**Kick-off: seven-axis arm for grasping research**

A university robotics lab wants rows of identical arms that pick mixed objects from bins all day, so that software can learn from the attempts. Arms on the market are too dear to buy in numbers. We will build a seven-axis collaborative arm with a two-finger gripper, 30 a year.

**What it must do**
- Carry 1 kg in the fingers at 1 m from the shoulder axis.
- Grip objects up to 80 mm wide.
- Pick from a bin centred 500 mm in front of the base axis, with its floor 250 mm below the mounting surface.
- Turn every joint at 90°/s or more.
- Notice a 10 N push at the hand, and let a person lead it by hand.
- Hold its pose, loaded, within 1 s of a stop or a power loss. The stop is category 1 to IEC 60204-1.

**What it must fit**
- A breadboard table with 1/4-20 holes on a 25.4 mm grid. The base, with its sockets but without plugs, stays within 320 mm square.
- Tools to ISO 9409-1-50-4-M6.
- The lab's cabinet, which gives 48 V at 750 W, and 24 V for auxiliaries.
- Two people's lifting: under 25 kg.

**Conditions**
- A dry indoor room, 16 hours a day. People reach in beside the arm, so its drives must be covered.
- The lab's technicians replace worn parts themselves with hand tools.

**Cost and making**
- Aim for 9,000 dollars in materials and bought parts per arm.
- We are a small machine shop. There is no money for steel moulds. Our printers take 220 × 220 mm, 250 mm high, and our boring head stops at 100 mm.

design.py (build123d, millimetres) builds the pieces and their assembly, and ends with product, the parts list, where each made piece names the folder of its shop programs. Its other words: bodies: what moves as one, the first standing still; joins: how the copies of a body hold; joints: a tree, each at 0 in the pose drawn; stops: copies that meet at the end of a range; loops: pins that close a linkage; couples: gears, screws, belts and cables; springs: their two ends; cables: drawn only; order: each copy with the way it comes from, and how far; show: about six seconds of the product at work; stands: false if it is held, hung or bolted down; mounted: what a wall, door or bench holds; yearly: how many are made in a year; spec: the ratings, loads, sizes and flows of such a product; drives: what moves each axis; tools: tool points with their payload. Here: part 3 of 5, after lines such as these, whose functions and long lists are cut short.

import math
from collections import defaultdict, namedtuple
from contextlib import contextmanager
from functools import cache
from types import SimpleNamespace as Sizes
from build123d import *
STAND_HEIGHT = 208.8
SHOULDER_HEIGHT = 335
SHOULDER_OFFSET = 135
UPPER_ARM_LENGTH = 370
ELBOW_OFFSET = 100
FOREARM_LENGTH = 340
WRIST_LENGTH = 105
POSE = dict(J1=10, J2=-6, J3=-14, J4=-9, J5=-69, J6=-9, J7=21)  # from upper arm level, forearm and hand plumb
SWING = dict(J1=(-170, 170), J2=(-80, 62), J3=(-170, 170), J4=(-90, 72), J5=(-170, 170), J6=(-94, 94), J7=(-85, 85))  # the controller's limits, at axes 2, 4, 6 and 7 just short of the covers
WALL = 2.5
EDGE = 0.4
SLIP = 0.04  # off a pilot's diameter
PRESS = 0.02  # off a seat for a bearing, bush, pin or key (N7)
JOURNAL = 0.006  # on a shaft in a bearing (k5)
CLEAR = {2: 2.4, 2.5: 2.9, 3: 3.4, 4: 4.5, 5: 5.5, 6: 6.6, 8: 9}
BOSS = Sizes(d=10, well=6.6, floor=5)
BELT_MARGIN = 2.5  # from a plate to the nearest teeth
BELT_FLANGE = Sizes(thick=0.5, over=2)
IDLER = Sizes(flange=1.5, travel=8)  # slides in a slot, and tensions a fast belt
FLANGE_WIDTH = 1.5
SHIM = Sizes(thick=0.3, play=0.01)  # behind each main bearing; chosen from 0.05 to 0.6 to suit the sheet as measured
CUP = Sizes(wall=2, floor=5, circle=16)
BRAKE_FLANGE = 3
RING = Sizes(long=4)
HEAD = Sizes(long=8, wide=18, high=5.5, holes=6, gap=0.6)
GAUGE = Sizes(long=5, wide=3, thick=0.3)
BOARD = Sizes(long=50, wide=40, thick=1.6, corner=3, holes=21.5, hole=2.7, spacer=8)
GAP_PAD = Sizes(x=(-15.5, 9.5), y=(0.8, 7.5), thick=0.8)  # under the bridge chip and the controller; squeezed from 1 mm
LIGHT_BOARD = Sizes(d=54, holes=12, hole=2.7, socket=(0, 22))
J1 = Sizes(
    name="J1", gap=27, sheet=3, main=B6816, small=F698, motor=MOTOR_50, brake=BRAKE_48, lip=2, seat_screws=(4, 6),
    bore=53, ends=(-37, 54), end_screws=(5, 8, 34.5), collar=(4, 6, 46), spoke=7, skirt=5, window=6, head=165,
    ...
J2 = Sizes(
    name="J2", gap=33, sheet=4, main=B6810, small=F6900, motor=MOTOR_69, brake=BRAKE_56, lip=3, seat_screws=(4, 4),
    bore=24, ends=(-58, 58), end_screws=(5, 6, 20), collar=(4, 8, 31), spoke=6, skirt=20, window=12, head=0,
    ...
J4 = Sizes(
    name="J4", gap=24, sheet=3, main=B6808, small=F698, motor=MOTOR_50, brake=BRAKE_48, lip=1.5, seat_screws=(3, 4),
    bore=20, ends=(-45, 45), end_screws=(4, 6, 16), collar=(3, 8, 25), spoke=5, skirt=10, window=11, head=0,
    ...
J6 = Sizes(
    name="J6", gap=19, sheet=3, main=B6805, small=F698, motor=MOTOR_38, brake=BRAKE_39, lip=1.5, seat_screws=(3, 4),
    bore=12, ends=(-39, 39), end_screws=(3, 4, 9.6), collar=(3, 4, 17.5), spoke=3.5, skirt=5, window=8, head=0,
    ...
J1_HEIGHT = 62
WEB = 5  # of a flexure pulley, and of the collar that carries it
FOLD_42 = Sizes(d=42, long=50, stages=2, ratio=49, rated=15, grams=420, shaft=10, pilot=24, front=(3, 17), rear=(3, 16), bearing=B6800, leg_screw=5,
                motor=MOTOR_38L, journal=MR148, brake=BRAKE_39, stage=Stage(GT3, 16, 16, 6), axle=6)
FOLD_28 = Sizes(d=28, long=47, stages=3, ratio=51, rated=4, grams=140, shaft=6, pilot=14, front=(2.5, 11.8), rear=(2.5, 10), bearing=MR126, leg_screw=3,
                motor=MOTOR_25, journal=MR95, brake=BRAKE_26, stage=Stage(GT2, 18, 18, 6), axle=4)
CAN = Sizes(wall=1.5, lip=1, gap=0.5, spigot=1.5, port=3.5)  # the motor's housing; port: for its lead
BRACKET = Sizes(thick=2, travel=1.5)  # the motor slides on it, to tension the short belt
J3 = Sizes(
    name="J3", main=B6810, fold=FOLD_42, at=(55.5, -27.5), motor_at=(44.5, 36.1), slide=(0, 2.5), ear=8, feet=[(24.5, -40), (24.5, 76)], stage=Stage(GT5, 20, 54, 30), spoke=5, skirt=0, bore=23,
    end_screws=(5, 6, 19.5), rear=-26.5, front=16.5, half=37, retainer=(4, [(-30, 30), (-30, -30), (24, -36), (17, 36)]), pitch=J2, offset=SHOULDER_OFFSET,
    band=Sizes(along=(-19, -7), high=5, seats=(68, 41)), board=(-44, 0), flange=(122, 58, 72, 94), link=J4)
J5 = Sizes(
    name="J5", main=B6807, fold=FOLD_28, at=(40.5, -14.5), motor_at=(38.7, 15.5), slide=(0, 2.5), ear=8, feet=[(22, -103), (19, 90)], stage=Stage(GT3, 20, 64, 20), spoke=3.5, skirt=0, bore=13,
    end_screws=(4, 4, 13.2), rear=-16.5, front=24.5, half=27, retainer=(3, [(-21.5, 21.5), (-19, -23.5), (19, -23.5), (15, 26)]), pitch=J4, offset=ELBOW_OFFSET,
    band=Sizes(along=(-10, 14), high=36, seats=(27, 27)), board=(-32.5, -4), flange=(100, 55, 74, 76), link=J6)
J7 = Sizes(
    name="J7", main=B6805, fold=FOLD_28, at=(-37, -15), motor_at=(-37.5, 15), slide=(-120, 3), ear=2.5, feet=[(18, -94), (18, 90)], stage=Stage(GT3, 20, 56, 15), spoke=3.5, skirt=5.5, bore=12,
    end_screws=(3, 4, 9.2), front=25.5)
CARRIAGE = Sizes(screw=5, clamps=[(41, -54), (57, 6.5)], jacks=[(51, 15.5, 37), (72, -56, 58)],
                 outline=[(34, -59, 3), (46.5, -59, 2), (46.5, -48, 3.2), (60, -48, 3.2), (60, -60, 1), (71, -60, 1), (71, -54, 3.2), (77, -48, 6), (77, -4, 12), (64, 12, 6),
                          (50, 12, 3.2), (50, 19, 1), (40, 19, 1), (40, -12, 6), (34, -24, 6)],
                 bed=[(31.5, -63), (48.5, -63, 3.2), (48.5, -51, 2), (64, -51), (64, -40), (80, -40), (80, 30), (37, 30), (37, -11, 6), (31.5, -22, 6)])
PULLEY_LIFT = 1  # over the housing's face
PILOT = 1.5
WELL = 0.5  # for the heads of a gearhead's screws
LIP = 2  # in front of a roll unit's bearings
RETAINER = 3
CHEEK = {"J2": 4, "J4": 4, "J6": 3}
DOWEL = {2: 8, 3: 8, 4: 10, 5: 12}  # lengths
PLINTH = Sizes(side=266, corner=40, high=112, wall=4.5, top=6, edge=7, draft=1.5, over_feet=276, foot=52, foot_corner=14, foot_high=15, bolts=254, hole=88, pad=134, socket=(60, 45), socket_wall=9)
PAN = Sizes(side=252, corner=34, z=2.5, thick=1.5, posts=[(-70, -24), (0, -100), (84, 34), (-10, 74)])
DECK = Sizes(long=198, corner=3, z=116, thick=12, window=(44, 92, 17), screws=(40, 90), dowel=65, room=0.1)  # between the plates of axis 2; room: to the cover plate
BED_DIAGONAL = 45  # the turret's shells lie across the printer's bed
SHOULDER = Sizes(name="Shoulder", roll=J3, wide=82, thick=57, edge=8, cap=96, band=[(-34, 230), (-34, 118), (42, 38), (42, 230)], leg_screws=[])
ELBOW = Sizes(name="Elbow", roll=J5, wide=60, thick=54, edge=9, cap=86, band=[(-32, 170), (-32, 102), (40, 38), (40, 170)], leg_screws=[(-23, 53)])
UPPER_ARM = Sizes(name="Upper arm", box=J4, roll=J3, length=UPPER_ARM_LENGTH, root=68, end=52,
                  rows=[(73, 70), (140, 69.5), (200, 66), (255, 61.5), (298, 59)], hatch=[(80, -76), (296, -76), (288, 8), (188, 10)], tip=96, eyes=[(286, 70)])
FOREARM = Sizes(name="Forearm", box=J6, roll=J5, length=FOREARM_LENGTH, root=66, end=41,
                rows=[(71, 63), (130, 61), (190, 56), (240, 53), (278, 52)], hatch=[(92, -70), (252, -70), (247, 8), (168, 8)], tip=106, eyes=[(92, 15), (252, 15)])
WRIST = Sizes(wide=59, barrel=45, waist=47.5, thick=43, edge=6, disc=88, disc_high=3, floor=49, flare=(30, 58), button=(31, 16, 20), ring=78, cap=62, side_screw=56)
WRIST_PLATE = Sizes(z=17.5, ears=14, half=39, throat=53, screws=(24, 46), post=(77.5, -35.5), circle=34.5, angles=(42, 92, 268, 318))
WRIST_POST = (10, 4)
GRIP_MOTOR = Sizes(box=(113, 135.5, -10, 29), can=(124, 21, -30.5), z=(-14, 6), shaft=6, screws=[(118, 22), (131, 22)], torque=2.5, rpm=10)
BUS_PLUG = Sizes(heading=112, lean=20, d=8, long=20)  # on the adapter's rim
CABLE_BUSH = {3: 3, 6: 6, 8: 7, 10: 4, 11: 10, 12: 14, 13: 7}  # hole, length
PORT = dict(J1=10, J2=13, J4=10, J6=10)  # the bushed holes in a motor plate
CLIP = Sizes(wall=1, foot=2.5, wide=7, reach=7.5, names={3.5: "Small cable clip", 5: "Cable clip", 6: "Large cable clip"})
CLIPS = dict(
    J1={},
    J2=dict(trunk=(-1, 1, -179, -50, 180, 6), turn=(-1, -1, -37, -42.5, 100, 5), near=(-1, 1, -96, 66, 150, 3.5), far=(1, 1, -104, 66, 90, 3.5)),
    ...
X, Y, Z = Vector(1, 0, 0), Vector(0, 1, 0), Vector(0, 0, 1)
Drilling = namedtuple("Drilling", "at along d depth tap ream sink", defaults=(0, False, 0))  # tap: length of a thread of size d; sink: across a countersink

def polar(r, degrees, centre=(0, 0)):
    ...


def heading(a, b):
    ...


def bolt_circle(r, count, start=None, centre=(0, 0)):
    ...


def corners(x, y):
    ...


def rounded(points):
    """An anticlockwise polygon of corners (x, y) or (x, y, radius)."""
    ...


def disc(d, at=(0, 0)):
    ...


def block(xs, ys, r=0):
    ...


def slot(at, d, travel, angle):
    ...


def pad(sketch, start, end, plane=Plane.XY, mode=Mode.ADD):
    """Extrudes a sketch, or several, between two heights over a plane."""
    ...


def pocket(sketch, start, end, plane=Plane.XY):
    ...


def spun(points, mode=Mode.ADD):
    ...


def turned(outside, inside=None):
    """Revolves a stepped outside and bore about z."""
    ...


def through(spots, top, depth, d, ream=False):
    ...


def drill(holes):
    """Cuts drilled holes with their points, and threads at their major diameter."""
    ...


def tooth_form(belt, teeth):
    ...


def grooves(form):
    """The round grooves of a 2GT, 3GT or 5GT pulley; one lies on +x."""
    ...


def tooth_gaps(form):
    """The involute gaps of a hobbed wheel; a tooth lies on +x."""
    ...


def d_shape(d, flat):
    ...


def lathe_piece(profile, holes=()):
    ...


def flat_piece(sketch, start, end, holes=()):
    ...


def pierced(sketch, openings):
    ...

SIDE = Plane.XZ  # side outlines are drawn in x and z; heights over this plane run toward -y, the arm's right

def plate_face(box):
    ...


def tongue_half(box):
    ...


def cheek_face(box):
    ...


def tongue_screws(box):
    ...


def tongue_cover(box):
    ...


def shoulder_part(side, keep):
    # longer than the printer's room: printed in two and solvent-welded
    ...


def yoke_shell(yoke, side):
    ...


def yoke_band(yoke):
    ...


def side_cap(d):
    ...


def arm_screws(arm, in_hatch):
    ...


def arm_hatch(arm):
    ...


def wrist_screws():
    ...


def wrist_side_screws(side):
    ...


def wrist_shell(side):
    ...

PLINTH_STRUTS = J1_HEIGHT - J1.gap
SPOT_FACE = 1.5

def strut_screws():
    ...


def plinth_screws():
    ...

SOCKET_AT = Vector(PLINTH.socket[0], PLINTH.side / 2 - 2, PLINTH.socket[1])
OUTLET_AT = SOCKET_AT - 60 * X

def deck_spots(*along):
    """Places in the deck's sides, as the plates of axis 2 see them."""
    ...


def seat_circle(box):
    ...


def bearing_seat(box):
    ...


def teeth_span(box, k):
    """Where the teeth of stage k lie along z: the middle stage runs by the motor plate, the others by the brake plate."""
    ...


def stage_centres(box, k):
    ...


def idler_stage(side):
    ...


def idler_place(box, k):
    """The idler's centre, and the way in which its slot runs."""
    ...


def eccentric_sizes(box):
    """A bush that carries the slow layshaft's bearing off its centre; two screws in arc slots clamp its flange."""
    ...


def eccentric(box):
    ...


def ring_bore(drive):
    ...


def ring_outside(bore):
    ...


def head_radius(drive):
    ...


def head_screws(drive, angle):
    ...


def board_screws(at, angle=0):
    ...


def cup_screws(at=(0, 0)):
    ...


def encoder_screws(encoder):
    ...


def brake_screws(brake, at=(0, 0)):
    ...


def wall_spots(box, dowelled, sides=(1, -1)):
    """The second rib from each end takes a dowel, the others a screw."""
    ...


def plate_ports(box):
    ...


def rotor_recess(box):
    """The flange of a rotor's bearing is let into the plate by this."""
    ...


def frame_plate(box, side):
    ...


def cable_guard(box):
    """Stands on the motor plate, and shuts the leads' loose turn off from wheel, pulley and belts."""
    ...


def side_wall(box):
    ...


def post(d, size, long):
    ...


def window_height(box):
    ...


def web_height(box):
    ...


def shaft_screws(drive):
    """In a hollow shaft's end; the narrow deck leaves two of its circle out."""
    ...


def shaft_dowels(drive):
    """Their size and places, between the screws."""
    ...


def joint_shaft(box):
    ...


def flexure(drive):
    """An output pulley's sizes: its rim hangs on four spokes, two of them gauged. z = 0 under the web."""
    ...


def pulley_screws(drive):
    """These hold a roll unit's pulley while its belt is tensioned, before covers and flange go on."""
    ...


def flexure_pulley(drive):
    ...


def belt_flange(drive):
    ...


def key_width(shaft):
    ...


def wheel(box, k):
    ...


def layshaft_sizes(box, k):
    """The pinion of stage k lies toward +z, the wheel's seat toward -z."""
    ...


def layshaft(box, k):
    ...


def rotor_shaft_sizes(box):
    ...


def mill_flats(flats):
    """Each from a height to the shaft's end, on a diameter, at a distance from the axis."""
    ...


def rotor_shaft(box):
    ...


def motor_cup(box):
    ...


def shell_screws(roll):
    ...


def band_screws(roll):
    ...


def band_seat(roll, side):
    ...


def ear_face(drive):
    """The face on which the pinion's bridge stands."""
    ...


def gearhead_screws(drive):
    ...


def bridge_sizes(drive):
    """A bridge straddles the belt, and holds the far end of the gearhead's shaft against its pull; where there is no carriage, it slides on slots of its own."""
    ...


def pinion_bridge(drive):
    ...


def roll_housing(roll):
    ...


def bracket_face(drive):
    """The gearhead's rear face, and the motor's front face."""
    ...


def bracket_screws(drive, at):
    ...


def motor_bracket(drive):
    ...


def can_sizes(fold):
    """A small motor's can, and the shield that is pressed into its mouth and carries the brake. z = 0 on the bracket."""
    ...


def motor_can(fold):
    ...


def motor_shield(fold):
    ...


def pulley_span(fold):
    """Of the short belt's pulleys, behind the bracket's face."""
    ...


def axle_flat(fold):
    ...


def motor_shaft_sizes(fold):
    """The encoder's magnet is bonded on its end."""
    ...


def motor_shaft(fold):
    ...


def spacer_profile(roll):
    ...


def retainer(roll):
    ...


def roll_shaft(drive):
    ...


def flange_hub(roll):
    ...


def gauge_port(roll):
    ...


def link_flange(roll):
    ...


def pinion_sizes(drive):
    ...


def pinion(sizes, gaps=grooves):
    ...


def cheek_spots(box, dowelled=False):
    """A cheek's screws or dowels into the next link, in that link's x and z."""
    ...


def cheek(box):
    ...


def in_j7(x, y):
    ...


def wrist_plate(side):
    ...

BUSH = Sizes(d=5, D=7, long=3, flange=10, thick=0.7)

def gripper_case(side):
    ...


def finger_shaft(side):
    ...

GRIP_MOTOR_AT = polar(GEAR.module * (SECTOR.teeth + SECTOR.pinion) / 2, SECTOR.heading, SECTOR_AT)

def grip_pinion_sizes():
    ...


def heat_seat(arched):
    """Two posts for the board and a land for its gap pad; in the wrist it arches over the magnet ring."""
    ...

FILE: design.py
def make_shoulder_front_shell():
    return shoulder_part(1, Keep.BOTTOM)


def make_shoulder_front_crown():
    return shoulder_part(1, Keep.TOP)


def make_elbow_front_shell():
    return yoke_shell(ELBOW, 1)


def make_wrist_front_shell():
    return wrist_shell(1)


def make_gripper_front_case():
    return gripper_case(1)


def make_shoulder_rear_shell():
    return shoulder_part(-1, Keep.BOTTOM)


def make_shoulder_rear_crown():
    return shoulder_part(-1, Keep.TOP)


def make_elbow_rear_shell():
    return yoke_shell(ELBOW, -1)


def make_wrist_rear_shell():
    return wrist_shell(-1)


def make_gripper_rear_case():
    return gripper_case(-1)


def make_shoulder_band():
    return yoke_band(SHOULDER)


def make_shoulder_cap():
    return side_cap(SHOULDER.cap)


def make_elbow_band():
    return yoke_band(ELBOW)


def make_elbow_cap():
    return side_cap(ELBOW.cap)


def make_upper_arm_hatch():
    return arm_hatch(UPPER_ARM)


def make_forearm_hatch():
    return arm_hatch(FOREARM)


def make_j1_motor_plate():
    return frame_plate(J1, -1)


def make_j1_cover_plate():
    return frame_plate(J1, 1)


def make_j1_bearing_seat():
    return bearing_seat(J1)


def make_j1_post():
    return post(*J1.post, 2 * J1.gap)


def make_j1_hollow_shaft():
    return joint_shaft(J1)


def make_j1_slow_layshaft():
    return layshaft(J1, 0)


def make_j1_fast_layshaft():
    return layshaft(J1, 1)


def make_j1_rotor_shaft():
    return rotor_shaft(J1)


def make_j2_motor_plate():
    return frame_plate(J2, -1)


def make_j2_cover_plate():
    return frame_plate(J2, 1)


def make_j2_bearing_seat():
    return bearing_seat(J2)


def make_j2_side_wall():
    return side_wall(J2)


def make_j2_hollow_shaft():
    return joint_shaft(J2)


def make_j2_slow_layshaft():
    return layshaft(J2, 0)


def make_j2_fast_layshaft():
    return layshaft(J2, 1)


def make_j2_rotor_shaft():
    return rotor_shaft(J2)


def make_j2_tongue_cover():
    return tongue_cover(J2)


def make_j2_cheek():
    return cheek(J2)


def make_j4_motor_plate():
    return frame_plate(J4, -1)


def make_j4_cover_plate():
    return frame_plate(J4, 1)


def make_j4_bearing_seat():
    return bearing_seat(J4)


def make_j4_side_wall():
    return side_wall(J4)


def make_j4_hollow_shaft():
    return joint_shaft(J4)


def make_j4_slow_layshaft():
    return layshaft(J4, 0)


def make_j4_fast_layshaft():
    return layshaft(J4, 1)


def make_j4_rotor_shaft():
    return rotor_shaft(J4)


def make_j4_tongue_cover():
    return tongue_cover(J4)


def make_j4_cheek():
    return cheek(J4)


def make_j6_motor_plate():
    return frame_plate(J6, -1)


def make_j6_cover_plate():
    return frame_plate(J6, 1)


def make_j6_bearing_seat():
    return bearing_seat(J6)


def make_j6_side_wall():
    return side_wall(J6)


def make_j6_hollow_shaft():
    return joint_shaft(J6)


def make_j6_slow_layshaft():
    return layshaft(J6, 0)


def make_j6_fast_layshaft():
    return layshaft(J6, 1)


def make_j6_rotor_shaft():
    return rotor_shaft(J6)


def make_j6_tongue_cover():
    return tongue_cover(J6)


def make_j6_cheek():
    return cheek(J6)


def make_j1_flexure_pulley():
    return flexure_pulley(J1)


def make_j2_flexure_pulley():
    return flexure_pulley(J2)


def make_j3_flexure_pulley():
    return flexure_pulley(J3)


def make_j4_flexure_pulley():
    return flexure_pulley(J4)


def make_j5_flexure_pulley():
    return flexure_pulley(J5)


def make_j6_flexure_pulley():
    return flexure_pulley(J6)


def make_j7_flexure_pulley():
    return flexure_pulley(J7)


def make_wheel_64():
    return wheel(J1, 1)


def make_wheel_72():
    return wheel(J4, 1)


def make_wheel_75():
    return wheel(J2, 1)


def make_wheel_96():
    return wheel(J2, 2)


def make_wheel_50():
    return wheel(J6, 1)


def make_j1_belt_flange():
    return belt_flange(J1)


def make_j2_belt_flange():
    return belt_flange(J2)


def make_j3_belt_flange():
    return belt_flange(J3)


def make_j4_belt_flange():
    return belt_flange(J4)


def make_j5_belt_flange():
    return belt_flange(J5)


def make_j6_belt_flange():
    return belt_flange(J6)


def make_j7_belt_flange():
    return belt_flange(J7)


def make_eccentric_19():
    return eccentric(J4)


def make_eccentric_22():
    return eccentric(J2)


def make_motor_cup_50():
    return motor_cup(J4)


def make_motor_cup_69():
    return motor_cup(J2)


def make_motor_cup_38():
    return motor_cup(J6)


def make_j3_housing():
    return roll_housing(J3)


def make_j3_bearing_spacer():
    return lathe_piece(spacer_profile(J3))


def make_j3_retainer():
    return retainer(J3)


def make_j3_link_flange():
    return link_flange(J3)


def make_j5_housing():
    return roll_housing(J5)


def make_j5_bearing_spacer():
    return lathe_piece(spacer_profile(J5))


def make_j5_retainer():
    return retainer(J5)


def make_j5_link_flange():
    return link_flange(J5)


def make_j3_hollow_shaft():
    return roll_shaft(J3)


def make_j5_hollow_shaft():
    return roll_shaft(J5)


def make_j7_hollow_shaft():
    return roll_shaft(J7)


def make_motor_pinion_5gt():
    return pinion(pinion_sizes(J3))


def make_motor_pinion_3gt():
    return pinion(pinion_sizes(J5))


def make_pinion_bridge_5gt():
    return pinion_bridge(J3)


def make_pinion_bridge_3gt():
    return pinion_bridge(J5)


def make_wrist_pinion():
    return pinion(pinion_sizes(J7))


def make_wrist_pinion_bridge():
    return pinion_bridge(J7)


def make_heat_seat():
    return heat_seat(False)


def make_arched_heat_seat():
    return heat_seat(True)


def make_j3_motor_bracket():
    return motor_bracket(J3)


def make_j5_motor_bracket():
    return motor_bracket(J5)


def make_j7_motor_bracket():
    return motor_bracket(J7)


def make_j2_cable_guard():
    return cable_guard(J2)


def make_j4_cable_guard():
    return cable_guard(J4)


def make_j6_cable_guard():
    return cable_guard(J6)


def make_motor_can_38l():
    return motor_can(FOLD_42)


def make_motor_shield_38l():
    return motor_shield(FOLD_42)


def make_motor_shaft_38l():
    return motor_shaft(FOLD_42)


def make_motor_can_25():
    return motor_can(FOLD_28)


def make_motor_shield_25():
    return motor_shield(FOLD_28)


def make_motor_shaft_25():
    return motor_shaft(FOLD_28)


def make_wrist_post():
    return post(*WRIST_POST, 2 * WRIST_PLATE.z)


def make_gripper_pinion():
    return pinion(grip_pinion_sizes(), tooth_gaps)


def make_wrist_drive_plate():
    return wrist_plate(1)


def make_wrist_sensor_plate():
    return wrist_plate(-1)


def make_left_finger_shaft():
    return finger_shaft(1)


def make_right_finger_shaft():
    return finger_shaft(-1)


# ---- Bought parts, to their catalogue sizes
SCREW_HEADS = {"Cap": ("ISO4762", {2: (3.8, 2, 1.5), 2.5: (4.5, 2.5, 2), 3: (5.5, 3, 2.5), 4: (7, 4, 3), 5: (8.5, 5, 4), 6: (10, 6, 5), 6.35: (9.5, 6.35, 4.8)}),
               "Button": ("ISO7380", {2.5: (4.7, 1.4, 1.5), 3: (5.7, 1.65, 2), 4: (7.6, 2.2, 2.5), 5: (9.5, 2.75, 3)}),
               "Sunk": ("ISO10642", {3: (6.72, 1.86, 2)}), "Set": ("ISO4026", {4: (4, 0, 2)}), "Tapping": ("TAPPING", {2.2: (4, 1.6, 1.3)})}


def screw(kind, d, long):
    across, high, key = SCREW_HEADS[kind][1][d]
    r, head = d / 2, across / 2
    top = {"Cap": [(r, 0), (head, 0), (head, 0.9 * high), (0.9 * head, high), (0, high)], "Sunk": [(r, -high), (head, 0), (0, 0)], "Set": [(r, 0), (0, 0)]}.get(
        kind, [(r, 0), (head, 0), (head, 0.15 * high), (0.91 * head, 0.4 * high), (0.45 * head, high), (0, high)])
    with BuildPart() as piece:
        spun([(0, -long), (0.77 * r, -long), (r, 0.12 * d - long), *top])
        pocket(rounded(bolt_circle(key / math.sqrt(3), 6)), top[-1][1], top[-1][1] - 0.55 * key)
    return piece.part


def dowel(d, long):
    return lathe_piece(([0, d, long],))


def tube(outside, bore, start, end):
    return flat_piece(pierced(disc(outside), [disc(bore)]), start, end)


def raceway(b, r):
    """The groove in which the balls run, drawn with straight flanks"""
    return [(r, 0.3 * b.B), (r - 0.06 * (b.D - b.d), b.B / 2), (r, 0.7 * b.B)]


def inner_ring(b):
    land = (b.d + 0.32 * (b.D - b.d)) / 2
    with BuildPart() as ring:
        spun([(b.d / 2, 0), (land, 0), *raceway(b, land), (land, b.B), (b.d / 2, b.B)])
    return ring.part


def outer_ring(b):
    """The outer ring, in one with the balls and seals"""
    seal, land, r = (b.d + 0.32 * (b.D - b.d)) / 2 + 0.03, (b.D - 0.3 * (b.D - b.d)) / 2, b.D / 2
    rim = [(b.flange / 2, 0), (b.flange / 2, FLANGE_WIDTH), (r, FLANGE_WIDTH)] if b.flange else [(r, 0)]
    with BuildPart() as ring:
        spun([(seal, 0.3), (land, 0.3), (land, 0), *rim, (r, b.B), (land, b.B), (land, b.B - 0.3), (seal, b.B - 0.3), *raceway(b, seal)[::-1]])
    return ring.part


def stator(m):
    with BuildPart() as piece:
        add(tube(m.d, m.rotor + 1, 0, m.long))
        with BuildSketch():
            with PolarLocations(m.rotor / 2 + 1, 12):
                Rectangle(4, 1.5)
        extrude(amount=m.long, mode=Mode.SUBTRACT)
    return piece.part


def rotor(m):
    return tube(m.rotor, m.bore, 0, m.long)


def brake_body(b):
    """Its flange is centred by its bore; coil, springs and the disc that floats on the hub are left out"""
    size, spots = b.screws[0], brake_screws(b)
    with BuildPart() as body:
        turned([0, b.d, b.long], [0, b.bore + SLIP, 9, b.hub.d + 2, b.long])
        pocket([slot(polar(size, heading((0, 0), p), p), 2.1 * size, 2 * size, heading((0, 0), p)) for p in spots], BRAKE_FLANGE, b.long)
        pocket([disc(CLEAR[size], p) for p in spots], 0, BRAKE_FLANGE)
        pocket([disc(b.encoder.screws[0], p) for p in encoder_screws(b.encoder)], b.long - b.encoder.thread, b.long)
    return body.part


def brake_hub(h):
    return flat_piece(pierced(rounded([(*p, 1) for p in corners(h.square / 2, h.square / 2)]), [d_shape(h.d, h.flat + SLIP / 2)]), 0, h.long)


def motor_encoder(e):
    with BuildPart() as piece:
        turned([0, e.d, e.long])
        pocket(disc(2 * e.screws[1] - 8), 0, e.long - 1.5)
        drill(through(encoder_screws(e), e.long, e.long, CLEAR[e.screws[0]]))
    return piece.part


def shim(b):
    return tube(b.D - 0.1, b.D - 4, 0, SHIM.thick)


def magnet_ring(bore):
    return tube(ring_outside(bore), bore + SLIP, 0, RING.long)


def read_head():
    return flat_piece(pierced(rounded([(*p, 1) for p in corners(HEAD.long / 2, HEAD.wide / 2)]), [disc(CLEAR[2.5], p) for p in bolt_circle(HEAD.holes, 2, 90)]), 0, HEAD.high)


def strain_gauge():
    """Two grids in a V, at 45 degrees to each side of the spoke."""
    x, y = GAUGE.long / 2, GAUGE.wide / 2
    return flat_piece(rounded([(-x, -y), (x - y, -y), (x, 0), (x - y, y), (-x, y), (y - x, 0)]), 0, GAUGE.thick)


def idler(stage):
    low, high, d = BELT_MARGIN, BELT_MARGIN + stage.width + 1, 2 * stage.belt.idler
    return lathe_piece(([0, 14, low - 0.5, d + 2 * IDLER.flange, low, d - 0.04, high, d + 2 * IDLER.flange, high + 1],), [Drilling(Vector(), Z, 4, 7)])


def key(wide, long):
    return flat_piece(slot((0, 0), wide, long - wide, 90), 0, wide)


PAN_SPACER = J1_HEIGHT - plate_face(J1) - PAN.z - PAN.thick


def spacer(size, long):
    with BuildPart() as piece:
        pad(rounded(bolt_circle({2.5: 4, 3: 5.5}[size] / math.sqrt(3), 6)), 0, long)
        pad(disc(size), -3, 0)
        pocket(disc(size), long - 2 * size, long)
    return piece.part


def gearhead_taps(drive):
    """Size, places and depths of the tapped holes in its two faces."""
    fold, face = drive.fold, ear_face(drive) - drive.ear
    return [(fold.front[0], gearhead_screws(drive), face, face - 7), (fold.rear[0], bracket_screws(drive, drive.at), bracket_face(drive), bracket_face(drive) + 6)]


def gearhead_case(drive):
    """Ring gear and two bearing flanges; the planets are left out"""
    fold, rear = drive.fold, bracket_face(drive)
    face = rear + fold.long
    with BuildPart() as case:
        with Locations(drive.at):
            add(lathe_piece(([rear, fold.d, rear + 8, fold.d - 1, face - 10, fold.d, face, fold.pilot, face + PILOT], [rear, fold.axle + 0.02, face - 14, fold.shaft + 0.06, face + PILOT])))
        for size, spots, start, end in gearhead_taps(drive):
            pocket([disc(size, p) for p in spots], start, end)
    return case.part


def gearhead_input(fold):
    with BuildPart() as shaft:
        turned([pulley_span(fold)[0], fold.axle - SLIP, fold.long - 14.5])
        mill_flats([axle_flat(fold)])
    return shaft.part


def fold_pulley(fold):
    form, (low, high), (*_, d, flat) = tooth_form(fold.stage.belt, fold.stage.pinion), pulley_span(fold), axle_flat(fold)
    flange, teeth = round(2 * form.tip + 2.5), (low + BELT_FLANGE.thick, high - BELT_FLANGE.thick)
    with BuildPart() as pulley:
        pad(pierced(disc(2 * form.tip), grooves(form)), *teeth)
        pad(disc(flange), low, teeth[0])
        pad(disc(flange), teeth[1], high)
        pocket(d_shape(d, flat + SLIP / 2), low, high)
    return pulley.part


def keyed_shaft(d, start, end):
    """A gearhead's output shaft, with the key that it is sold with."""
    wide = key_width(d)
    with BuildPart() as shaft:
        pad(disc(d - 0.02), -13.9, end)
        pad(slot((0, (start + end) / 2), wide - 0.02, end - start - 1 - wide, 90), 0, d / 2 + 0.4 * wide, Plane.YZ)
    return shaft.part


def bridged_shaft(drive):
    """A keyed shaft that runs on into the bridge's bearing."""
    s, d, wall = bridge_sizes(drive), drive.fold.shaft, drive.ear
    with BuildPart() as shaft:
        add(keyed_shaft(d, wall + PULLEY_LIFT, wall + s.under))
        pad(disc(d + JOURNAL), wall + s.under, wall + s.top)
    return shaft.part


def grip_motor_case():
    m = GRIP_MOTOR
    x0, x1, y0, y1 = m.box
    with BuildPart() as case:
        pad(rounded([(x0, y0, 3), (x1, y0, 3), (x1, y1, 3), (x0, y1, 3)]), *m.z)
        pad(disc(m.can[1] - 1, (m.can[0], sum(m.z) / 2)), -y0, -m.can[2], SIDE)
        pocket(disc(m.shaft + 0.06, GRIP_MOTOR_AT), m.z[1] - 14, m.z[1])
        pocket([disc(3, p) for p in m.screws], m.z[0], m.z[0] + 7)
    return case.part

def bush():
    with BuildPart() as piece:
        add(tube(BUSH.D, BUSH.d, 0, BUSH.long))
        add(tube(BUSH.flange, BUSH.d, -BUSH.thick, 0))
    return piece.part


def cable_bush(d):
    return tube(d + 0.25, d - 1, -CABLE_BUSH[d], 0)


def cable_clip(eye):
    """A P-clip, drawn shut; the leads run along y."""
    middle = eye / 2 + CLIP.wall
    with BuildPart() as clip:
        pad(block((0, CLIP.reach + CLIP.wide / 2), (-CLIP.wide / 2, CLIP.wide / 2)), 0, CLIP.foot)
        pad(disc(2 * middle - 0.1, (0, middle)), -CLIP.wide / 2, CLIP.wide / 2, SIDE)
        pocket(disc(eye, (0, middle)), -CLIP.wide, CLIP.wide, SIDE)
        pocket(disc(CLEAR[3], (CLIP.reach, 0)), 0, CLIP.foot)
    return clip.part


def supply_socket():
    with BuildPart() as socket:
        turned([-10, 20, 0, 22, 20], [-10, 12, 6, 17, 20])
        pad(pierced(rounded(bolt_circle(13.2, 6)), [disc(20)]), 0, 5)
    return socket.part


def gripper_socket():
    with BuildPart() as socket:
        pad(disc(6), -6, 0)
        pad(rounded(bolt_circle(6.4, 6)), 0, 5)
        pad(disc(10), 5, 16)
        pocket(disc(3.4), -6, 16)
    return socket.part


def terminal_plug():
    with BuildPart() as plug:
        pad(rounded([(-24, -7, 1), (7, -7, 1), (7, 7, 1), (-24, 7, 1)]), 12, 26)
        pocket(disc(10 - 4 * PRESS), 12, 16)
        pocket([disc(2.4, (-18, y)) for y in (-4.5, -1.5, 1.5, 4.5)], 24, 26)
    return plug.part


def bus_plug():
    """An angled plug on its screw-in socket; the lead leaves toward +x."""
    p = BUS_PLUG
    with BuildPart() as plug:
        add(tube(5, 3, -5, 0))
        pad(disc(p.d), 0, p.d + 1)
        pad(disc(p.d - 1, (0, p.d / 2 + 1)), 0, p.long, Plane.YZ)
    return plug.part


def guide_button():
    r, bezel = WRIST.button[1] / 2, WRIST.button[2] / 2
    with BuildPart() as button:
        spun([(0, -7), (r, -7), (r + 0.5, -WALL), (r, -WALL), (r, 0), (bezel, 0), (bezel - EDGE, 1.2), (0, 1.2)])
    return button.part


BASE_FRAME = Pos(Z=STAND_HEIGHT)
TURRET_FRAME = BASE_FRAME * Rot(Z=POSE["J1"] - 90)
SHOULDER_FRAME = TURRET_FRAME * Pos(Z=SHOULDER_HEIGHT) * Rot(Y=POSE["J2"])
UPPER_ARM_FRAME = SHOULDER_FRAME * Pos(Z=SHOULDER_OFFSET) * Rot(X=POSE["J3"])
ELBOW_FRAME = UPPER_ARM_FRAME * Pos(X=UPPER_ARM_LENGTH) * Rot(Y=90 + POSE["J4"])
FOREARM_FRAME = ELBOW_FRAME * Pos(Z=ELBOW_OFFSET) * Rot(X=POSE["J5"])
WRIST_FRAME = FOREARM_FRAME * Pos(X=FOREARM_LENGTH) * Rot(Y=POSE["J6"])
HAND_FRAME = WRIST_FRAME * Pos(X=WRIST_LENGTH) * Rot(Z=POSE["J7"])
ACROSS, ALONG, OVER = Rot(X=90), Plane.YZ.location, Rot(X=180)  # z to the link's right; z along the link; z reversed
FRAMES = dict(
    J1=BASE_FRAME * Pos(Z=J1_HEIGHT), J2=TURRET_FRAME * Pos(Z=SHOULDER_HEIGHT) * ACROSS * Rot(Z=90), J3=SHOULDER_FRAME * Pos(Z=SHOULDER_OFFSET) * ALONG,
    J4=UPPER_ARM_FRAME * Pos(X=UPPER_ARM_LENGTH) * ACROSS, J5=ELBOW_FRAME * Pos(Z=ELBOW_OFFSET) * ALONG,
    J6=FOREARM_FRAME * Pos(X=FOREARM_LENGTH) * ACROSS, J7=WRIST_FRAME * Pos(X=WRIST_LENGTH) * OVER)
OUTPUTS = dict(J1=TURRET_FRAME * Pos(Z=J1_HEIGHT), J2=SHOULDER_FRAME * ACROSS, J3=UPPER_ARM_FRAME * ALONG, J4=ELBOW_FRAME * ACROSS,
               J5=FOREARM_FRAME * ALONG, J6=WRIST_FRAME * ACROSS * Rot(Z=-90), J7=HAND_FRAME * OVER)
LINKS = ["base", "turret", "shoulder yoke", "upper arm", "elbow yoke", "forearm", "wrist", "hand"]

# ---- The build: where each copy stands, what it moves with, and in which order it goes in
places, bodies = defaultdict(list), defaultdict(list, base=[])
joins, joints, couples, drives, stops, loops, springs = [], [], [], [], [], [], []
benches, boards = [[]], {}


def point(frame, *xyz):
    return [round(v, 3) for v in (frame * Pos(*xyz)).position]


def way(frame, direction=Z):
    return [round(v, 6) for v in (frame * Pos(direction)).position - frame.position]


def facing(side):
    return Location() if side > 0 else OVER


def stand(piece, body, place):
    places[piece].append(place)
    bodies[body].append(name := f"{piece}-{len(places[piece])}")
    return name


def step(names, frame, direction=Z, travel=150):
    benches[-1].append({"put": names, **({"from": way(frame, direction), "travel": travel} if benches[-1] else {})})


def put(piece, body, place, direction=Z, travel=150, **held):
    """One copy, brought in from a direction of its own frame; held: the join and the copy that it joins."""
    step([name := stand(piece, body, place)], place, direction, travel)
    joins.extend([name, other, how] for how, other in held.items())
    return name


def put_all(piece, body, frame, spots, z, side=1, travel=60):
    names = [stand(piece, body, frame * Pos(*p, z) * facing(side)) for p in spots]
    step(names, frame, side * Z, travel)
    return names


def screws(kind, size, long, body, frame, spots, z, side=1):
    return put_all(f"{kind} screw M{size}x{long}", body, frame, spots, z, side, long + 25)


def dowels(d, body, frame, spots, z, side, into, long=None):
    """Pins, pressed in until their outer ends lie at z."""
    long = long or DOWEL[d]
    joins.extend([pin, into, "press"] for pin in put_all(f"Dowel {d}x{long}", body, frame, spots, z - side * long, side, long + 20))


@contextmanager
def group(name, frame, direction=Z, travel=200):
    benches.append([])
    yield
    steps = benches.pop()
    first = not benches[-1]
    benches[-1] += [{"group": name, "steps": steps}, {"put": ["@" + name], **({} if first else {"from": way(frame, direction), "travel": travel})}]


def hinge(name, on, moves, frame, **more):
    joints.append({"name": name, "type": "hinge", "on": on, "moves": moves, "at": point(frame, 0, 0, 0), "axis": way(frame), **more})


def bearing(b, fixed, turning, place, direction, seat=None, shaft=None):
    """Pressed into a seat, or onto a shaft."""
    inner, outer = stand(f"Bearing {b.name} inner ring", turning, place), stand(f"Bearing {b.name} outer ring", fixed, place)
    step([inner, outer], place, direction, 80)
    joins.append([outer, seat, "press"] if seat else [inner, shaft, "press"])
    return inner


def loop_belt(piece, body, place):
    benches[-1].append({"put": [name := stand(piece, body, place)], "in_place": "threaded"})  # endless: laid slack between the flanges of its loose pulley
    return name


def links_of(drive):
    return LINKS[int(drive.name[1]) - 1:][:2]


def axis_joint(drive):
    """Positive angles run as POSE's do."""
    n = drive.name
    hinge(n, *links_of(drive), FRAMES[n] * facing(1 if drive in (J1, J3, J5) else -1), range=[end - POSE[n] for end in SWING[n]])


def gauge_spots(drive):
    """Shear gauges, half way along two opposite spokes, where torque shears them most and bends them least; as one bridge they cancel the belt's pull."""
    f = flexure(drive)
    return bolt_circle((f.hub + f.rim) / 2, 2, 0)


def gauged_pulley(drive, place):
    with group(f"{drive.name} torque sensor", place):
        pulley = put(f"{drive.name} flexure pulley", links_of(drive)[1], place)
        for z, side in zip(flexure(drive).teeth, (-1, 1)):
            put(f"{drive.name} belt flange", links_of(drive)[1], place * Pos(Z=z) * facing(side), glue=pulley)
        joins.extend([g, pulley, "glue"] for g in put_all("Strain gauge", links_of(drive)[1], place, gauge_spots(drive), WEB))
    return pulley


def fit_read_head(drive, body, place, angle):
    put("Encoder read head", body, place * Rot(Z=angle) * Pos(X=head_radius(drive)))
    screws("Button", 2.5, 8, body, place, head_screws(drive, angle), HEAD.high)


def fit_board(name, body, place):
    """A drive board lies on its gap pad, and its two screws draw the heat seat onto the frame."""
    spots, top = board_screws((0, 0)), BOARD.spacer + BOARD.thick
    boards[name] = body, place * Pos(Z=top)
    if name == "base":
        put_all("Board spacer", body, place, spots, 0)
    else:
        seat = put("Arched heat seat" if name == "J7" else "Heat seat", body, place)
        put("Gap pad", body, place * Pos(Z=BOARD.spacer - GAP_PAD.thick), glue=seat)
    put("Base board" if name == "base" else "Drive board", body, place * Pos(Z=BOARD.spacer))
    screws("Button", 2.5, 5 if name == "base" else 14, body, place, spots, top)


def fit_plate(box, side):
    frame, link, g, e, (size, count) = FRAMES[box.name], links_of(box)[0], box.gap, eccentric_sizes(box), box.seat_screws
    plate = put(f"{box.name} {'cover' if side > 0 else 'motor'} plate", link, frame)
    put(f"{box.name} bearing seat", link, frame * facing(side) * Pos(Z=g))
    screws("Button", size, 2 * size + 2, link, frame, bolt_circle(seat_circle(box), count), side * g, -side)
    put(f"Shim {box.main.D}", link, frame * facing(side) * Pos(Z=g + box.main.B + SHIM.play), -Z)
    put(f"Eccentric {box.small.D}", link, frame * Pos(*e.centre) * Rot(Z=e.angle) * facing(side) * Pos(Z=g))
    screws("Button", 3, 6, link, frame, e.screws, side * (g + e.top), side)
    for port in plate_ports(box) if side < 0 else ():
        put(f"Cable bush {PORT[box.name]}", link, frame * Pos(*port, -g - (box.sheet + CABLE_BUSH[PORT[box.name]]) / 2) * OVER, press=plate)
    for _, face, x, y, angle, eye in (clip for clip in CLIPS[box.name].values() if clip[0] == side):
        place = frame * Pos(x, y, side * (plate_face(box) if face > 0 else g)) * Rot(Z=angle) * facing(side * face)
        put(CLIP.names[eye], link, place)
        screws("Button", 3, 5, link, place, [(CLIP.reach, 0)], CLIP.foot)
    return plate


def fit_wall(box, edge):
    return put(f"{box.name} side wall", links_of(box)[0], FRAMES[box.name] * Rot(X=-90 * edge) * Pos(Z=box.wall.y - box.wall.thick / 2))


def fasten_wall(box, wall, edge, side, pins=True, bolts=True):
    frame, link, size, z = FRAMES[box.name], links_of(box)[0], box.wall.screw, side * plate_face(box)
    if pins:
        dowels(size, link, frame, wall_spots(box, True, [edge]), z, side, wall)
    if bolts:
        screws("Button", size, 2 * size + 4, link, frame, wall_spots(box, False, [edge]), z, side)


def fit_belt_train(box):
    """Each shaft slides into the motor plate with its lower bearing; the belts go on from the lowest up."""
    n, g, (link, out) = box.name, box.gap, links_of(box)
    frame, output, web = FRAMES[n], OUTPUTS[n], web_height(box)
    shafts, spindles, wheels, bands = [f"{n} slow layshaft", f"{n} fast layshaft", f"{n} rotor"], {}, {}, {}
    belt_at = lambda k: (f"{n} belt {3 - k}", link, frame * Pos(Z=teeth_span(box, k)[0] + 0.5))

    def small_bearing(k, side):
        z = g - FLANGE_WIDTH + (rotor_recess(box) if k == 2 else 0)
        bearing(box.small, link, shafts[k], frame * Pos(*box.shafts[k]) * facing(side) * Pos(Z=z), Z, shaft=spindles[k])

    for k, side in ((0, 1), (1, -1)):
        s, place = layshaft_sizes(box, k), frame * Pos(*box.shafts[k]) * facing(side)
        with group(shafts[k] + " set", frame):
            spindles[k] = put(shafts[k], shafts[k], place)
            put(f"Key {s.key}x{s.key_long}", shafts[k], place * Pos(s.key_floor, 0, s.key_at) * ALONG, press=spindles[k])
            wheels[k + 1] = put(f"Wheel {box.stages[k + 1].wheel}", shafts[k], place * Pos(Z=s.shoulder) * OVER, glue=spindles[k])  # retaining compound
            if k:
                bands[1] = put(*belt_at(1), -Z)
            small_bearing(k, -1)
    with group(f"{n} output", frame):
        hollow = put(f"{n} hollow shaft", out, output)
        port = output * Rot(Z=180 if box.wall else 0) * Pos(ring_bore(box) / 2, 0, window_height(box)) * ALONG
        put(f"Cable bush {box.window}", out, port, press=hollow)
        wheels[0] = gauged_pulley(box, output * Pos(Z=web))
        screws("Cap", box.collar[0], 2 * WEB, out, output, flexure(box).screws, web + WEB)
        put(f"Magnet ring {ring_bore(box)}", out, output * Pos(Z=0.5 - g), -Z, glue=hollow)
        bearing(box.main, link, out, frame * OVER * Pos(Z=g), Z, shaft=hollow)
        bands[0] = loop_belt(*belt_at(0))
    with group(f"{n} rotor set", frame):
        spindles[2] = put(f"{n} rotor shaft", shafts[2], frame * Pos(*box.shafts[2]))
        small_bearing(2, -1)
    bands[2] = put(*belt_at(2))
    bearing(box.main, link, out, frame * Pos(Z=g), Z, shaft=hollow)
    axis_joint(box)
    for k, body in enumerate(shafts):
        small_bearing(k, 1)
        hinge(body, link, body, frame * Pos(*box.shafts[k]))
        couples.append({"follows": body, "drive": shafts[k - 1] if k else n, "between": [spindles[k], wheels[k]], "belt": bands[k]})
    return spindles[2]


def fit_brake(drive, b, motor, face, s, spindle):
    """The hub is bonded on the shaft's flat, so that its square is clean; at the belt gearboxes the cover plate lifts off over it."""
    link, body, e = links_of(drive)[0], f"{drive.name} rotor", b.encoder
    kind = lambda size: "Cap" if size == 2 else "Button"
    put(f"Brake hub {b.d}", body, motor * Pos(Z=s.hub), glue=spindle)
    put("Encoder magnet", body, motor * Pos(Z=s.magnet), glue=spindle)
    put(f"Brake {b.d}", link, motor * Pos(Z=face))
    screws(kind(b.screws[0]), b.screws[0], 6, link, motor, brake_screws(b), face + BRAKE_FLANGE)
    put(e.name, link, motor * Pos(Z=face + b.long))
    screws(kind(e.screws[0]), e.screws[0], e.long + e.screws[0] + 2, link, motor, encoder_screws(e), face + b.long + e.long)


def build_gearbox(box):
    """The cover plate slides over the bearings while the belts are slack; the idlers, and the wall on their side, go in after it."""
    n, g, face, link = box.name, box.gap, plate_face(box), links_of(box)[0]
    frame, edge = FRAMES[n], box.stages[1].idler_side
    motor = frame * Pos(*box.shafts[2])
    plate = fit_plate(box, -1)
    fit_read_head(box, link, frame * Pos(Z=-g), box.head)
    for name, at in zip((n, "base"), box.boards):
        fit_board(name, link, frame * Pos(*at, -face) * OVER)
    if box.wall:
        put(f"{n} cable guard", link, frame * Pos(Z=-g), glue=plate)
        wall = fit_wall(box, -edge)
        fasten_wall(box, wall, -edge, -1)
        fasten_wall(box, wall, -edge, 1, bolts=False)
    else:
        put_all(f"{n} post", link, frame, box.posts, -g)
        screws("Button", box.post[1], 12, link, frame, box.posts, -face, -1)
    cup = put(f"Motor cup {box.motor.d}", link, motor * OVER * Pos(Z=face))
    screws("Button", 3, 8, link, motor, cup_screws(), -g)
    coil = put(f"Motor stator {box.motor.d}", link, motor * OVER * Pos(Z=face + CUP.floor + 1), glue=cup)
    spindle = fit_belt_train(box)
    with group(f"{n} second side", frame):
        fit_plate(box, 1)
    if box.wall:
        fasten_wall(box, wall, -edge, 1, pins=False)
    else:
        screws("Button", box.post[1], 12, link, frame, box.posts, face)
    for side in (1, -1):
        (at, angle), (pinion, wheel) = idler_place(box, idler_stage(side)), stage_centres(box, idler_stage(side))
        roller = stand(f"Idler {box.stages[idler_stage(side)].width}", link, frame * Pos(*at, side * g) * facing(-side))  # it turns on its own bearings
        moves = {("J1", -1): [(8, angle), (90, heading(wheel, pinion))], ("J2", -1): [(90, -90)], ("J2", 1): [(45, 70), (70, 0), (60, 70)]}.get((n, side), [(90, angle)])
        benches[-1].append({"put": [roller], "path": [way(frame, Vector(*polar(*move))) for move in moves]})
        screws("Button", 4, 8, link, frame, [at], side * face, side)
    if box.wall:
        wall = fit_wall(box, edge)
        for side in (1, -1):
            fasten_wall(box, wall, edge, side)
    magnets = put(f"Motor rotor {box.motor.d}", f"{n} rotor", motor * Pos(Z=rotor_shaft_sizes(box).rotor) * OVER, glue=spindle)
    fit_brake(box, box.brake, motor, face, rotor_shaft_sizes(box), spindle)
    rate(box, [coil, magnets], box.motor.torque * math.prod(s.wheel / s.pinion for s in box.stages) * 0.9)


RATINGS = dict(J1=(45, 100), J2=(80, 100), J3=(35, 120), J4=(35, 120), J5=(10, 180), J6=(10, 180), J7=(8, 180))  # peak N m, degrees a second


def rate(drive, by, torque):
    peak, speed = RATINGS[drive.name]
    drives.append({"joint": drive.name, "by": by, "rated": round(torque, 1), "peak": peak, "speed": speed, "brake": True})


def build_motor(drive, place):
    """A frameless motor in its can, with brake and encoder on the shield."""
    fold, link, body = drive.fold, links_of(drive)[0], f"{drive.name} rotor"
    c, size = can_sizes(fold), fold.motor.name
    can = put(f"Motor can {size}", link, place)
    coil = put(f"Motor stator {size}", link, place * Pos(Z=c.stator), glue=can)
    with group(f"{body} set", place):
        spindle = put(f"Motor shaft {size}", body, place)
        magnets = put(f"Motor rotor {size}", body, place * Pos(Z=c.stator), glue=spindle)
        for z, side in ((CAN.lip, -Z), (c.shield, Z)):
            bearing(fold.journal, link, body, place * Pos(Z=z), side, shaft=spindle)
    put(f"Motor shield {size}", link, place, press=can)
    fit_brake(drive, fold.brake, place, c.top, motor_shaft_sizes(fold), spindle)
    hinge(body, link, body, place)
    rate(drive, [coil, magnets], fold.motor.torque * fold.ratio * drive.stage.wheel / drive.stage.pinion * 0.8)
    return spindle


def motor_place(drive):
    return FRAMES[drive.name] * Pos(*drive.motor_at, bracket_face(drive)) * Rot(Z=heading(drive.at, drive.motor_at))


def fit_fold(drive):
    """Gearhead, bracket, motor and short belt go in from the rear as one; the pinion follows from the front."""
    n, fold, link, frame, rear = drive.name, drive.fold, links_of(drive)[0], FRAMES[drive.name], bracket_face(drive)
    slow, fast, gearhead = f"{n} pinion", f"{n} gearhead input", frame * Pos(*drive.at, rear)
    motor = motor_place(drive)
    if drive is J3:
        with group("J3 carriage set", frame):
            put("J3 carriage", link, frame)
            for _, y, tip in CARRIAGE.jacks:
                screws("Set", 4, 12, link, frame * ALONG, [(y, drive.front - drive.ear / 2)], tip + 12)
        screws("Button", CARRIAGE.screw, 16, link, frame, CARRIAGE.clamps, drive.front)
    with group(f"{n} drive set", frame, -Z):
        put(f"{n} gearhead", link, frame)
        shafts = [stand(f"{n} gearhead shaft", slow, gearhead * Pos(Z=fold.long)), stand(fast, fast, gearhead)]
        benches[-1][-1]["put"] += shafts
        put(f"{n} motor bracket", link, frame * Pos(Z=rear - BRACKET.thick), -Z)
        screws("Button", fold.rear[0], 6, link, frame, bracket_screws(drive, drive.at), rear - BRACKET.thick, -1)
        with group(f"{n} motor", frame):
            spindle = build_motor(drive, motor)
        screws("Button", fold.rear[0], 6, link, frame, bracket_screws(drive, drive.motor_at), rear - BRACKET.thick, -1)
        pulleys = [put(f"Pulley {fold.stage.belt.name}", body, place, -Z, glue=axle) for body, place, axle in ((f"{n} rotor", motor, spindle), (fast, gearhead, shafts[1]))]
        band = loop_belt(f"{n} short belt", link, frame * Pos(Z=rear + pulley_span(fold)[0] + 1))
    screws("Sunk" if drive is J3 else "Button", fold.front[0], 8 if drive is J7 else 14, link, frame, gearhead_screws(drive), ear_face(drive) - (0 if drive is J3 else WELL))
    teeth = frame * Pos(*drive.at, ear_face(drive) + PULLEY_LIFT)
    hinge(slow, link, slow, teeth)
    hinge(fast, link, fast, gearhead)
    couples.append({"follows": fast, "drive": slow, "ratio": fold.ratio, "between": shafts[::-1], "unit": True})
    couples.append({"follows": f"{n} rotor", "drive": fast, "between": pulleys, "belt": band})
    return put("Wrist pinion" if drive is J7 else f"Motor pinion {drive.stage.belt.name}", slow, teeth, glue=shafts[0])  # keyed; retaining compound keeps it from sliding


def belt_up(drive, small):
    """The pulley goes on with its belt, and then the bridge over the pinion."""
    n, (link, out), (size, pins), s = drive.name, links_of(drive), shaft_dowels(drive), bridge_sizes(drive)
    output, web, place = OUTPUTS[n], drive.front + PULLEY_LIFT, FRAMES[n] * Pos(Z=ear_face(drive))
    proud, long = (0, 10) if drive is J7 else (4.5, 16)
    dowels(size, out, output, pins, web + WEB + proud, 1, f"{n} hollow shaft-1", long)
    with group(f"{n} pulley set", output):
        pulley = gauged_pulley(drive, output * Pos(Z=web))
        band = loop_belt(f"{n} belt", link, place * Pos(Z=PULLEY_LIFT + 0.5))
    if drive is J7:
        screws("Cap", size, 12, out, output, shaft_screws(drive), web + WEB)
    else:
        screws("Sunk", 3, 10, out, output, pulley_screws(drive), web + WEB - 0.1)
    bearing(drive.fold.bearing, link, f"{n} pinion", place * Pos(*drive.at, s.under), Z, shaft=f"{n} gearhead shaft-1")
    put("Wrist pinion bridge" if drive is J7 else f"Pinion bridge {drive.stage.belt.name}", link, place)
    screws("Button", drive.fold.leg_screw, dict(J3=40, J5=30, J7=22)[n], link, place, s.feet, s.seat)
    couples.insert(-2, {"follows": f"{n} pinion", "drive": n, "between": [small, pulley], "belt": band})


def fit_cheeks(box, link_frame):
    size, out, thick, (pin, pins) = box.end_screws[0], links_of(box)[1], CHEEK[box.name], shaft_dowels(box)
    for side in (1, -1):
        dowels(pin, out, link_frame * ACROSS, pins, side * (box.ends[1] + thick), side, f"{box.name} hollow shaft-1")
        put(f"{box.name} cheek", out, link_frame * ACROSS * Pos(Z=box.ends[1] if side > 0 else box.ends[0] - thick), side * Z)
        screws("Button", size, 10 if size == 3 else 12, out, link_frame * ACROSS, shaft_screws(box), side * (box.ends[1] + thick), side)


def close_cheeks(box, link_frame, housing=None):
    size, out, face = box.end_screws[0], links_of(box)[1], cheek_face(box)
    for side in (1, -1):
        if housing:
            dowels(size, out, link_frame * ACROSS, cheek_spots(box, True), side * face, side, housing)
        screws("Button", size, 10 if box is J6 else 12, out, link_frame * ACROSS, cheek_spots(box), side * face, side)


def build_yoke(yoke, link_frame):
    roll = yoke.roll
    n, b, frame, output, (link, out) = roll.name, roll.main, FRAMES[roll.name], OUTPUTS[roll.name], links_of(roll)
    back, web, (size, count, r) = roll.rear - RETAINER, roll.front + PULLEY_LIFT, roll.end_screws
    fit_cheeks(roll.pitch, link_frame)
    axis_joint(roll)
    with group(f"{n} roll unit", link_frame):
        housing = put(f"{n} housing", link, frame)
        rings = [bearing(b, link, out, frame * Pos(Z=roll.front - LIP - b.B), -Z, housing)]
        put(f"{n} bearing spacer", link, frame * Pos(Z=roll.rear + b.B), -Z)
        rings.append(bearing(b, link, out, frame * Pos(Z=roll.rear), -Z, housing))
        put(f"{n} retainer", link, frame, -Z)
        screws("Button", roll.retainer[0], 2 * roll.retainer[0] + 2, link, frame, roll.retainer[1], back, -1)
        shaft = put(f"{n} hollow shaft", out, output, -Z)
        joins.extend([ring, shaft, "press"] for ring in rings)
        put(f"Magnet ring {ring_bore(roll)}", out, output * Pos(Z=back - 0.5 - RING.long), -Z, glue=shaft)
        fit_read_head(roll, link, frame * Pos(Z=back) * OVER, -90)
        fit_board(n, link, frame * Pos(*roll.board, back) * OVER * Rot(Z=-90))
        belt_up(roll, fit_fold(roll))
    close_cheeks(roll.pitch, link_frame, housing)
    for side, name, seat in ((-1, "rear", roll.rear), (1, "front", roll.front)):
        if yoke is SHOULDER:
            with group(f"shoulder {name} cover", link_frame, side * X):
                shell = put(f"Shoulder {name} shell", link, link_frame)
                put(f"Shoulder {name} crown", link, link_frame, glue=shell)
        else:
            put(f"Elbow {name} shell", link, link_frame, side * X)
        screws("Cap", 3, 10, link, frame, shell_screws(roll), seat + side * BOSS.floor, side)
        if side < 0:
            for s in (1, -1) if yoke.leg_screws else ():
                screws("Cap", 3, 8, link, link_frame * ACROSS, yoke.leg_screws, s * (cheek_face(roll.pitch) + BOSS.floor), s)
            step([stand(f"{yoke.name} cap", link, link_frame * ACROSS * facing(s) * Pos(Z=yoke.wide)) for s in (1, -1)], link_frame, X)
    put(f"{yoke.name} band", link, link_frame, Z, 220)
    for side in (1, -1):
        screws("Cap", 3, 10, link, link_frame * ACROSS, band_screws(roll), band_seat(roll, side) + side * BOSS.floor, side)
    with group(f"{n} flange set", output):
        flange = put(f"{n} link flange", out, output)
        put("Cable bush 3", out, output * Pos(flange_hub(roll) / 2, 0, gauge_port(roll)) * ALONG, press=flange)
        if roll.bore in CABLE_BUSH:
            put(f"Cable bush {roll.bore}", out, output * Pos(Z=web + WEB + 5), press=flange)
    screws("Cap", size, 20, out, output, bolt_circle(r, count), web + WEB + 5)


def build_link(box, base):
    """A gearbox stands with its walls' feet on a link flange, or straddles the deck."""
    frame, link, f = FRAMES[box.name], links_of(box)[0], box.foot
    if f:
        dowels(f.screw, link, frame * ALONG, bolt_circle(f.y, 2, 0), f.x + f.screw, 1, base)
    with group(f"{box.name} gearbox", frame, X):
        build_gearbox(box)
    if f:
        screws("Cap", f.screw, 16, link, frame * ALONG, corners(f.y, f.z), f.x + f.thick)
    for side in (1, -1):
        if not f:
            dowels(5, link, frame, deck_spots(DECK.dowel), side * plate_face(box), side, base)
            screws("Button", 5, 12, link, frame, deck_spots(*DECK.screws), side * plate_face(box), side)
        put(f"{box.name} tongue cover", link, frame * facing(side))
        screws("Sunk", 3, 6, link, frame, tongue_screws(box), side * tongue_half(box), side)


def cover_arm(arm, link_frame):
    link, seat = links_of(arm.box)[0], plate_face(arm.box) + BOSS.floor
    for side, name in ((1, "right"), (-1, "left")):
        put(f"{arm.name} {name} shell", link, link_frame, -side * Y)
        screws("Cap", 3, 8, link, link_frame * ACROSS, arm_screws(arm, False), side * seat, side)
    put(f"{arm.name} hatch", link, link_frame, -Z, 90)
    for side in (1, -1):
        screws("Cap", 3, 8, link, link_frame * ACROSS, arm_screws(arm, True), side * seat, side)


def build_base():
    base = BASE_FRAME
    put("Plinth", "base", base)
    put("Supply socket", "base", base * Plane(SOCKET_AT, z_dir=Y).location)
    put("Gripper socket", "base", base * Plane(OUTLET_AT, z_dir=Y).location)
    with group("J1 gearbox", base, -Z):
        build_gearbox(J1)
        put_all("Pan spacer", "base", base, PAN.posts, J1_HEIGHT - plate_face(J1), -1)
    screws("Button", 5, 16, "base", base, plinth_screws(), PLINTH.high - SPOT_FACE)
    screws("Cap", 5, 12, "base", base, strut_screws(), PLINTH_STRUTS - J1.sheet, -1)
    put("Floor pan", "base", base, -Z)
    screws("Button", 3, 6, "base", base, PAN.posts, PAN.z, -1)
    feet, (size, pins) = corners(PLINTH.bolts / 2, PLINTH.bolts / 2), shaft_dowels(J1)
    put_all("Foot washer", "base", base, feet, PLINTH.foot_high)
    put_all("Foot screw", "base", base, feet, PLINTH.foot_high + 1.6)
    dowels(size, "turret", TURRET_FRAME, pins, DECK.z + size, 1, "J1 hollow shaft-1")
    put("Turret deck", "turret", TURRET_FRAME)
    screws("Button", size, 20, "turret", TURRET_FRAME, shaft_screws(J1), DECK.z + DECK.thick)


def cover_turret():
    for side, name in ((1, "right"), (-1, "left")):
        step([stand(f"Turret {name} shell", "turret", TURRET_FRAME * Rot(Z=-BED_DIAGONAL))], TURRET_FRAME, -side * Y)
        screws("Cap", 3, 8, "turret", FRAMES["J2"], J2.cover_screws, side * (plate_face(J2) + BOSS.floor), side)


def build_wrist():
    frame, output, z, post_at = FRAMES["J7"], OUTPUTS["J7"], WRIST_PLATE.z, [in_j7(*WRIST_PLATE.post)]
    fit_cheeks(J6, WRIST_FRAME)
    axis_joint(J7)
    with group("J7 unit", WRIST_FRAME, X):
        plate = put("Wrist drive plate", "wrist", frame)
        rings = [bearing(J7.main, "wrist", "hand", frame * Pos(Z=z), -Z, plate)]
        put("Wrist liner", "wrist", WRIST_FRAME * OVER, -Z, glue=plate)
        put_all("Wrist post", "wrist", frame, post_at, z, -1)
        screws("Button", 4, 12, "wrist", frame, post_at, J7.front)
        small = fit_fold(J7)
        with group("hand neck set", frame, -Z):
            neck = put("Hand neck", "hand", HAND_FRAME)
            shaft = put("J7 hollow shaft", "hand", output)
            put("Cross pin", "hand", HAND_FRAME * ACROSS * Pos(Z=-18), press=neck)
        with group("J7 second side", frame, -Z):
            plate = put("Wrist sensor plate", "wrist", frame)
            rings.append(bearing(J7.main, "wrist", "hand", frame * OVER * Pos(Z=z), -Z, plate))
            put("Wrist liner", "wrist", WRIST_FRAME, -Z, glue=plate)
        joins.extend([ring, shaft, "press"] for ring in rings)
        screws("Button", 4, 12, "wrist", frame, post_at, -J7.front, -1)
        belt_up(J7, small)
        put(f"Magnet ring {ring_bore(J7)}", "hand", output * Pos(Z=-J7.front - 0.5 - RING.long), -Z, glue=shaft)
        fit_read_head(J7, "wrist", frame * Pos(Z=-J7.front) * OVER, 0)
        fit_board("J7", "wrist", frame * Pos(Z=-J7.front) * OVER * Rot(Z=90))
    close_cheeks(J6, WRIST_FRAME)
    put("Wrist rear shell", "wrist", WRIST_FRAME, -Z)
    screws("Cap", 3, 10, "wrist", WRIST_FRAME, wrist_screws(), -J7.front - BOSS.floor, -1)
    for side, name in ((1, "right"), (-1, "left")):
        place, spots = WRIST_FRAME * ACROSS * facing(side) * Pos(Z=WRIST.wide), bolt_circle(LIGHT_BOARD.holes, 2, 0)
        with group(f"{name} light", WRIST_FRAME):
            ring = put("Light ring", "wrist", place)
            put("Wrist cap", "wrist", place, glue=ring)
            put("Light board", "wrist", place * Pos(Z=-1 - BOARD.thick), -Z)
            put_all("Tapping screw", "wrist", place, spots, -1 - BOARD.thick, -1)
    shell = put("Wrist front shell", "wrist", WRIST_FRAME)
    screws("Cap", 3, 10, "wrist", WRIST_FRAME, wrist_screws(), J7.front + BOSS.floor)
    for s in (1, -1):
        screws("Cap", 3, 10, "wrist", WRIST_FRAME * ACROSS, wrist_side_screws(1) + wrist_side_screws(-1), s * (WRIST_PLATE.half + BOSS.floor), s)
    put("Guide button", "wrist", WRIST_FRAME * Pos(WRIST_LENGTH + WRIST.button[0], 0, WRIST.thick + WRIST.disc_high), snap=shell)
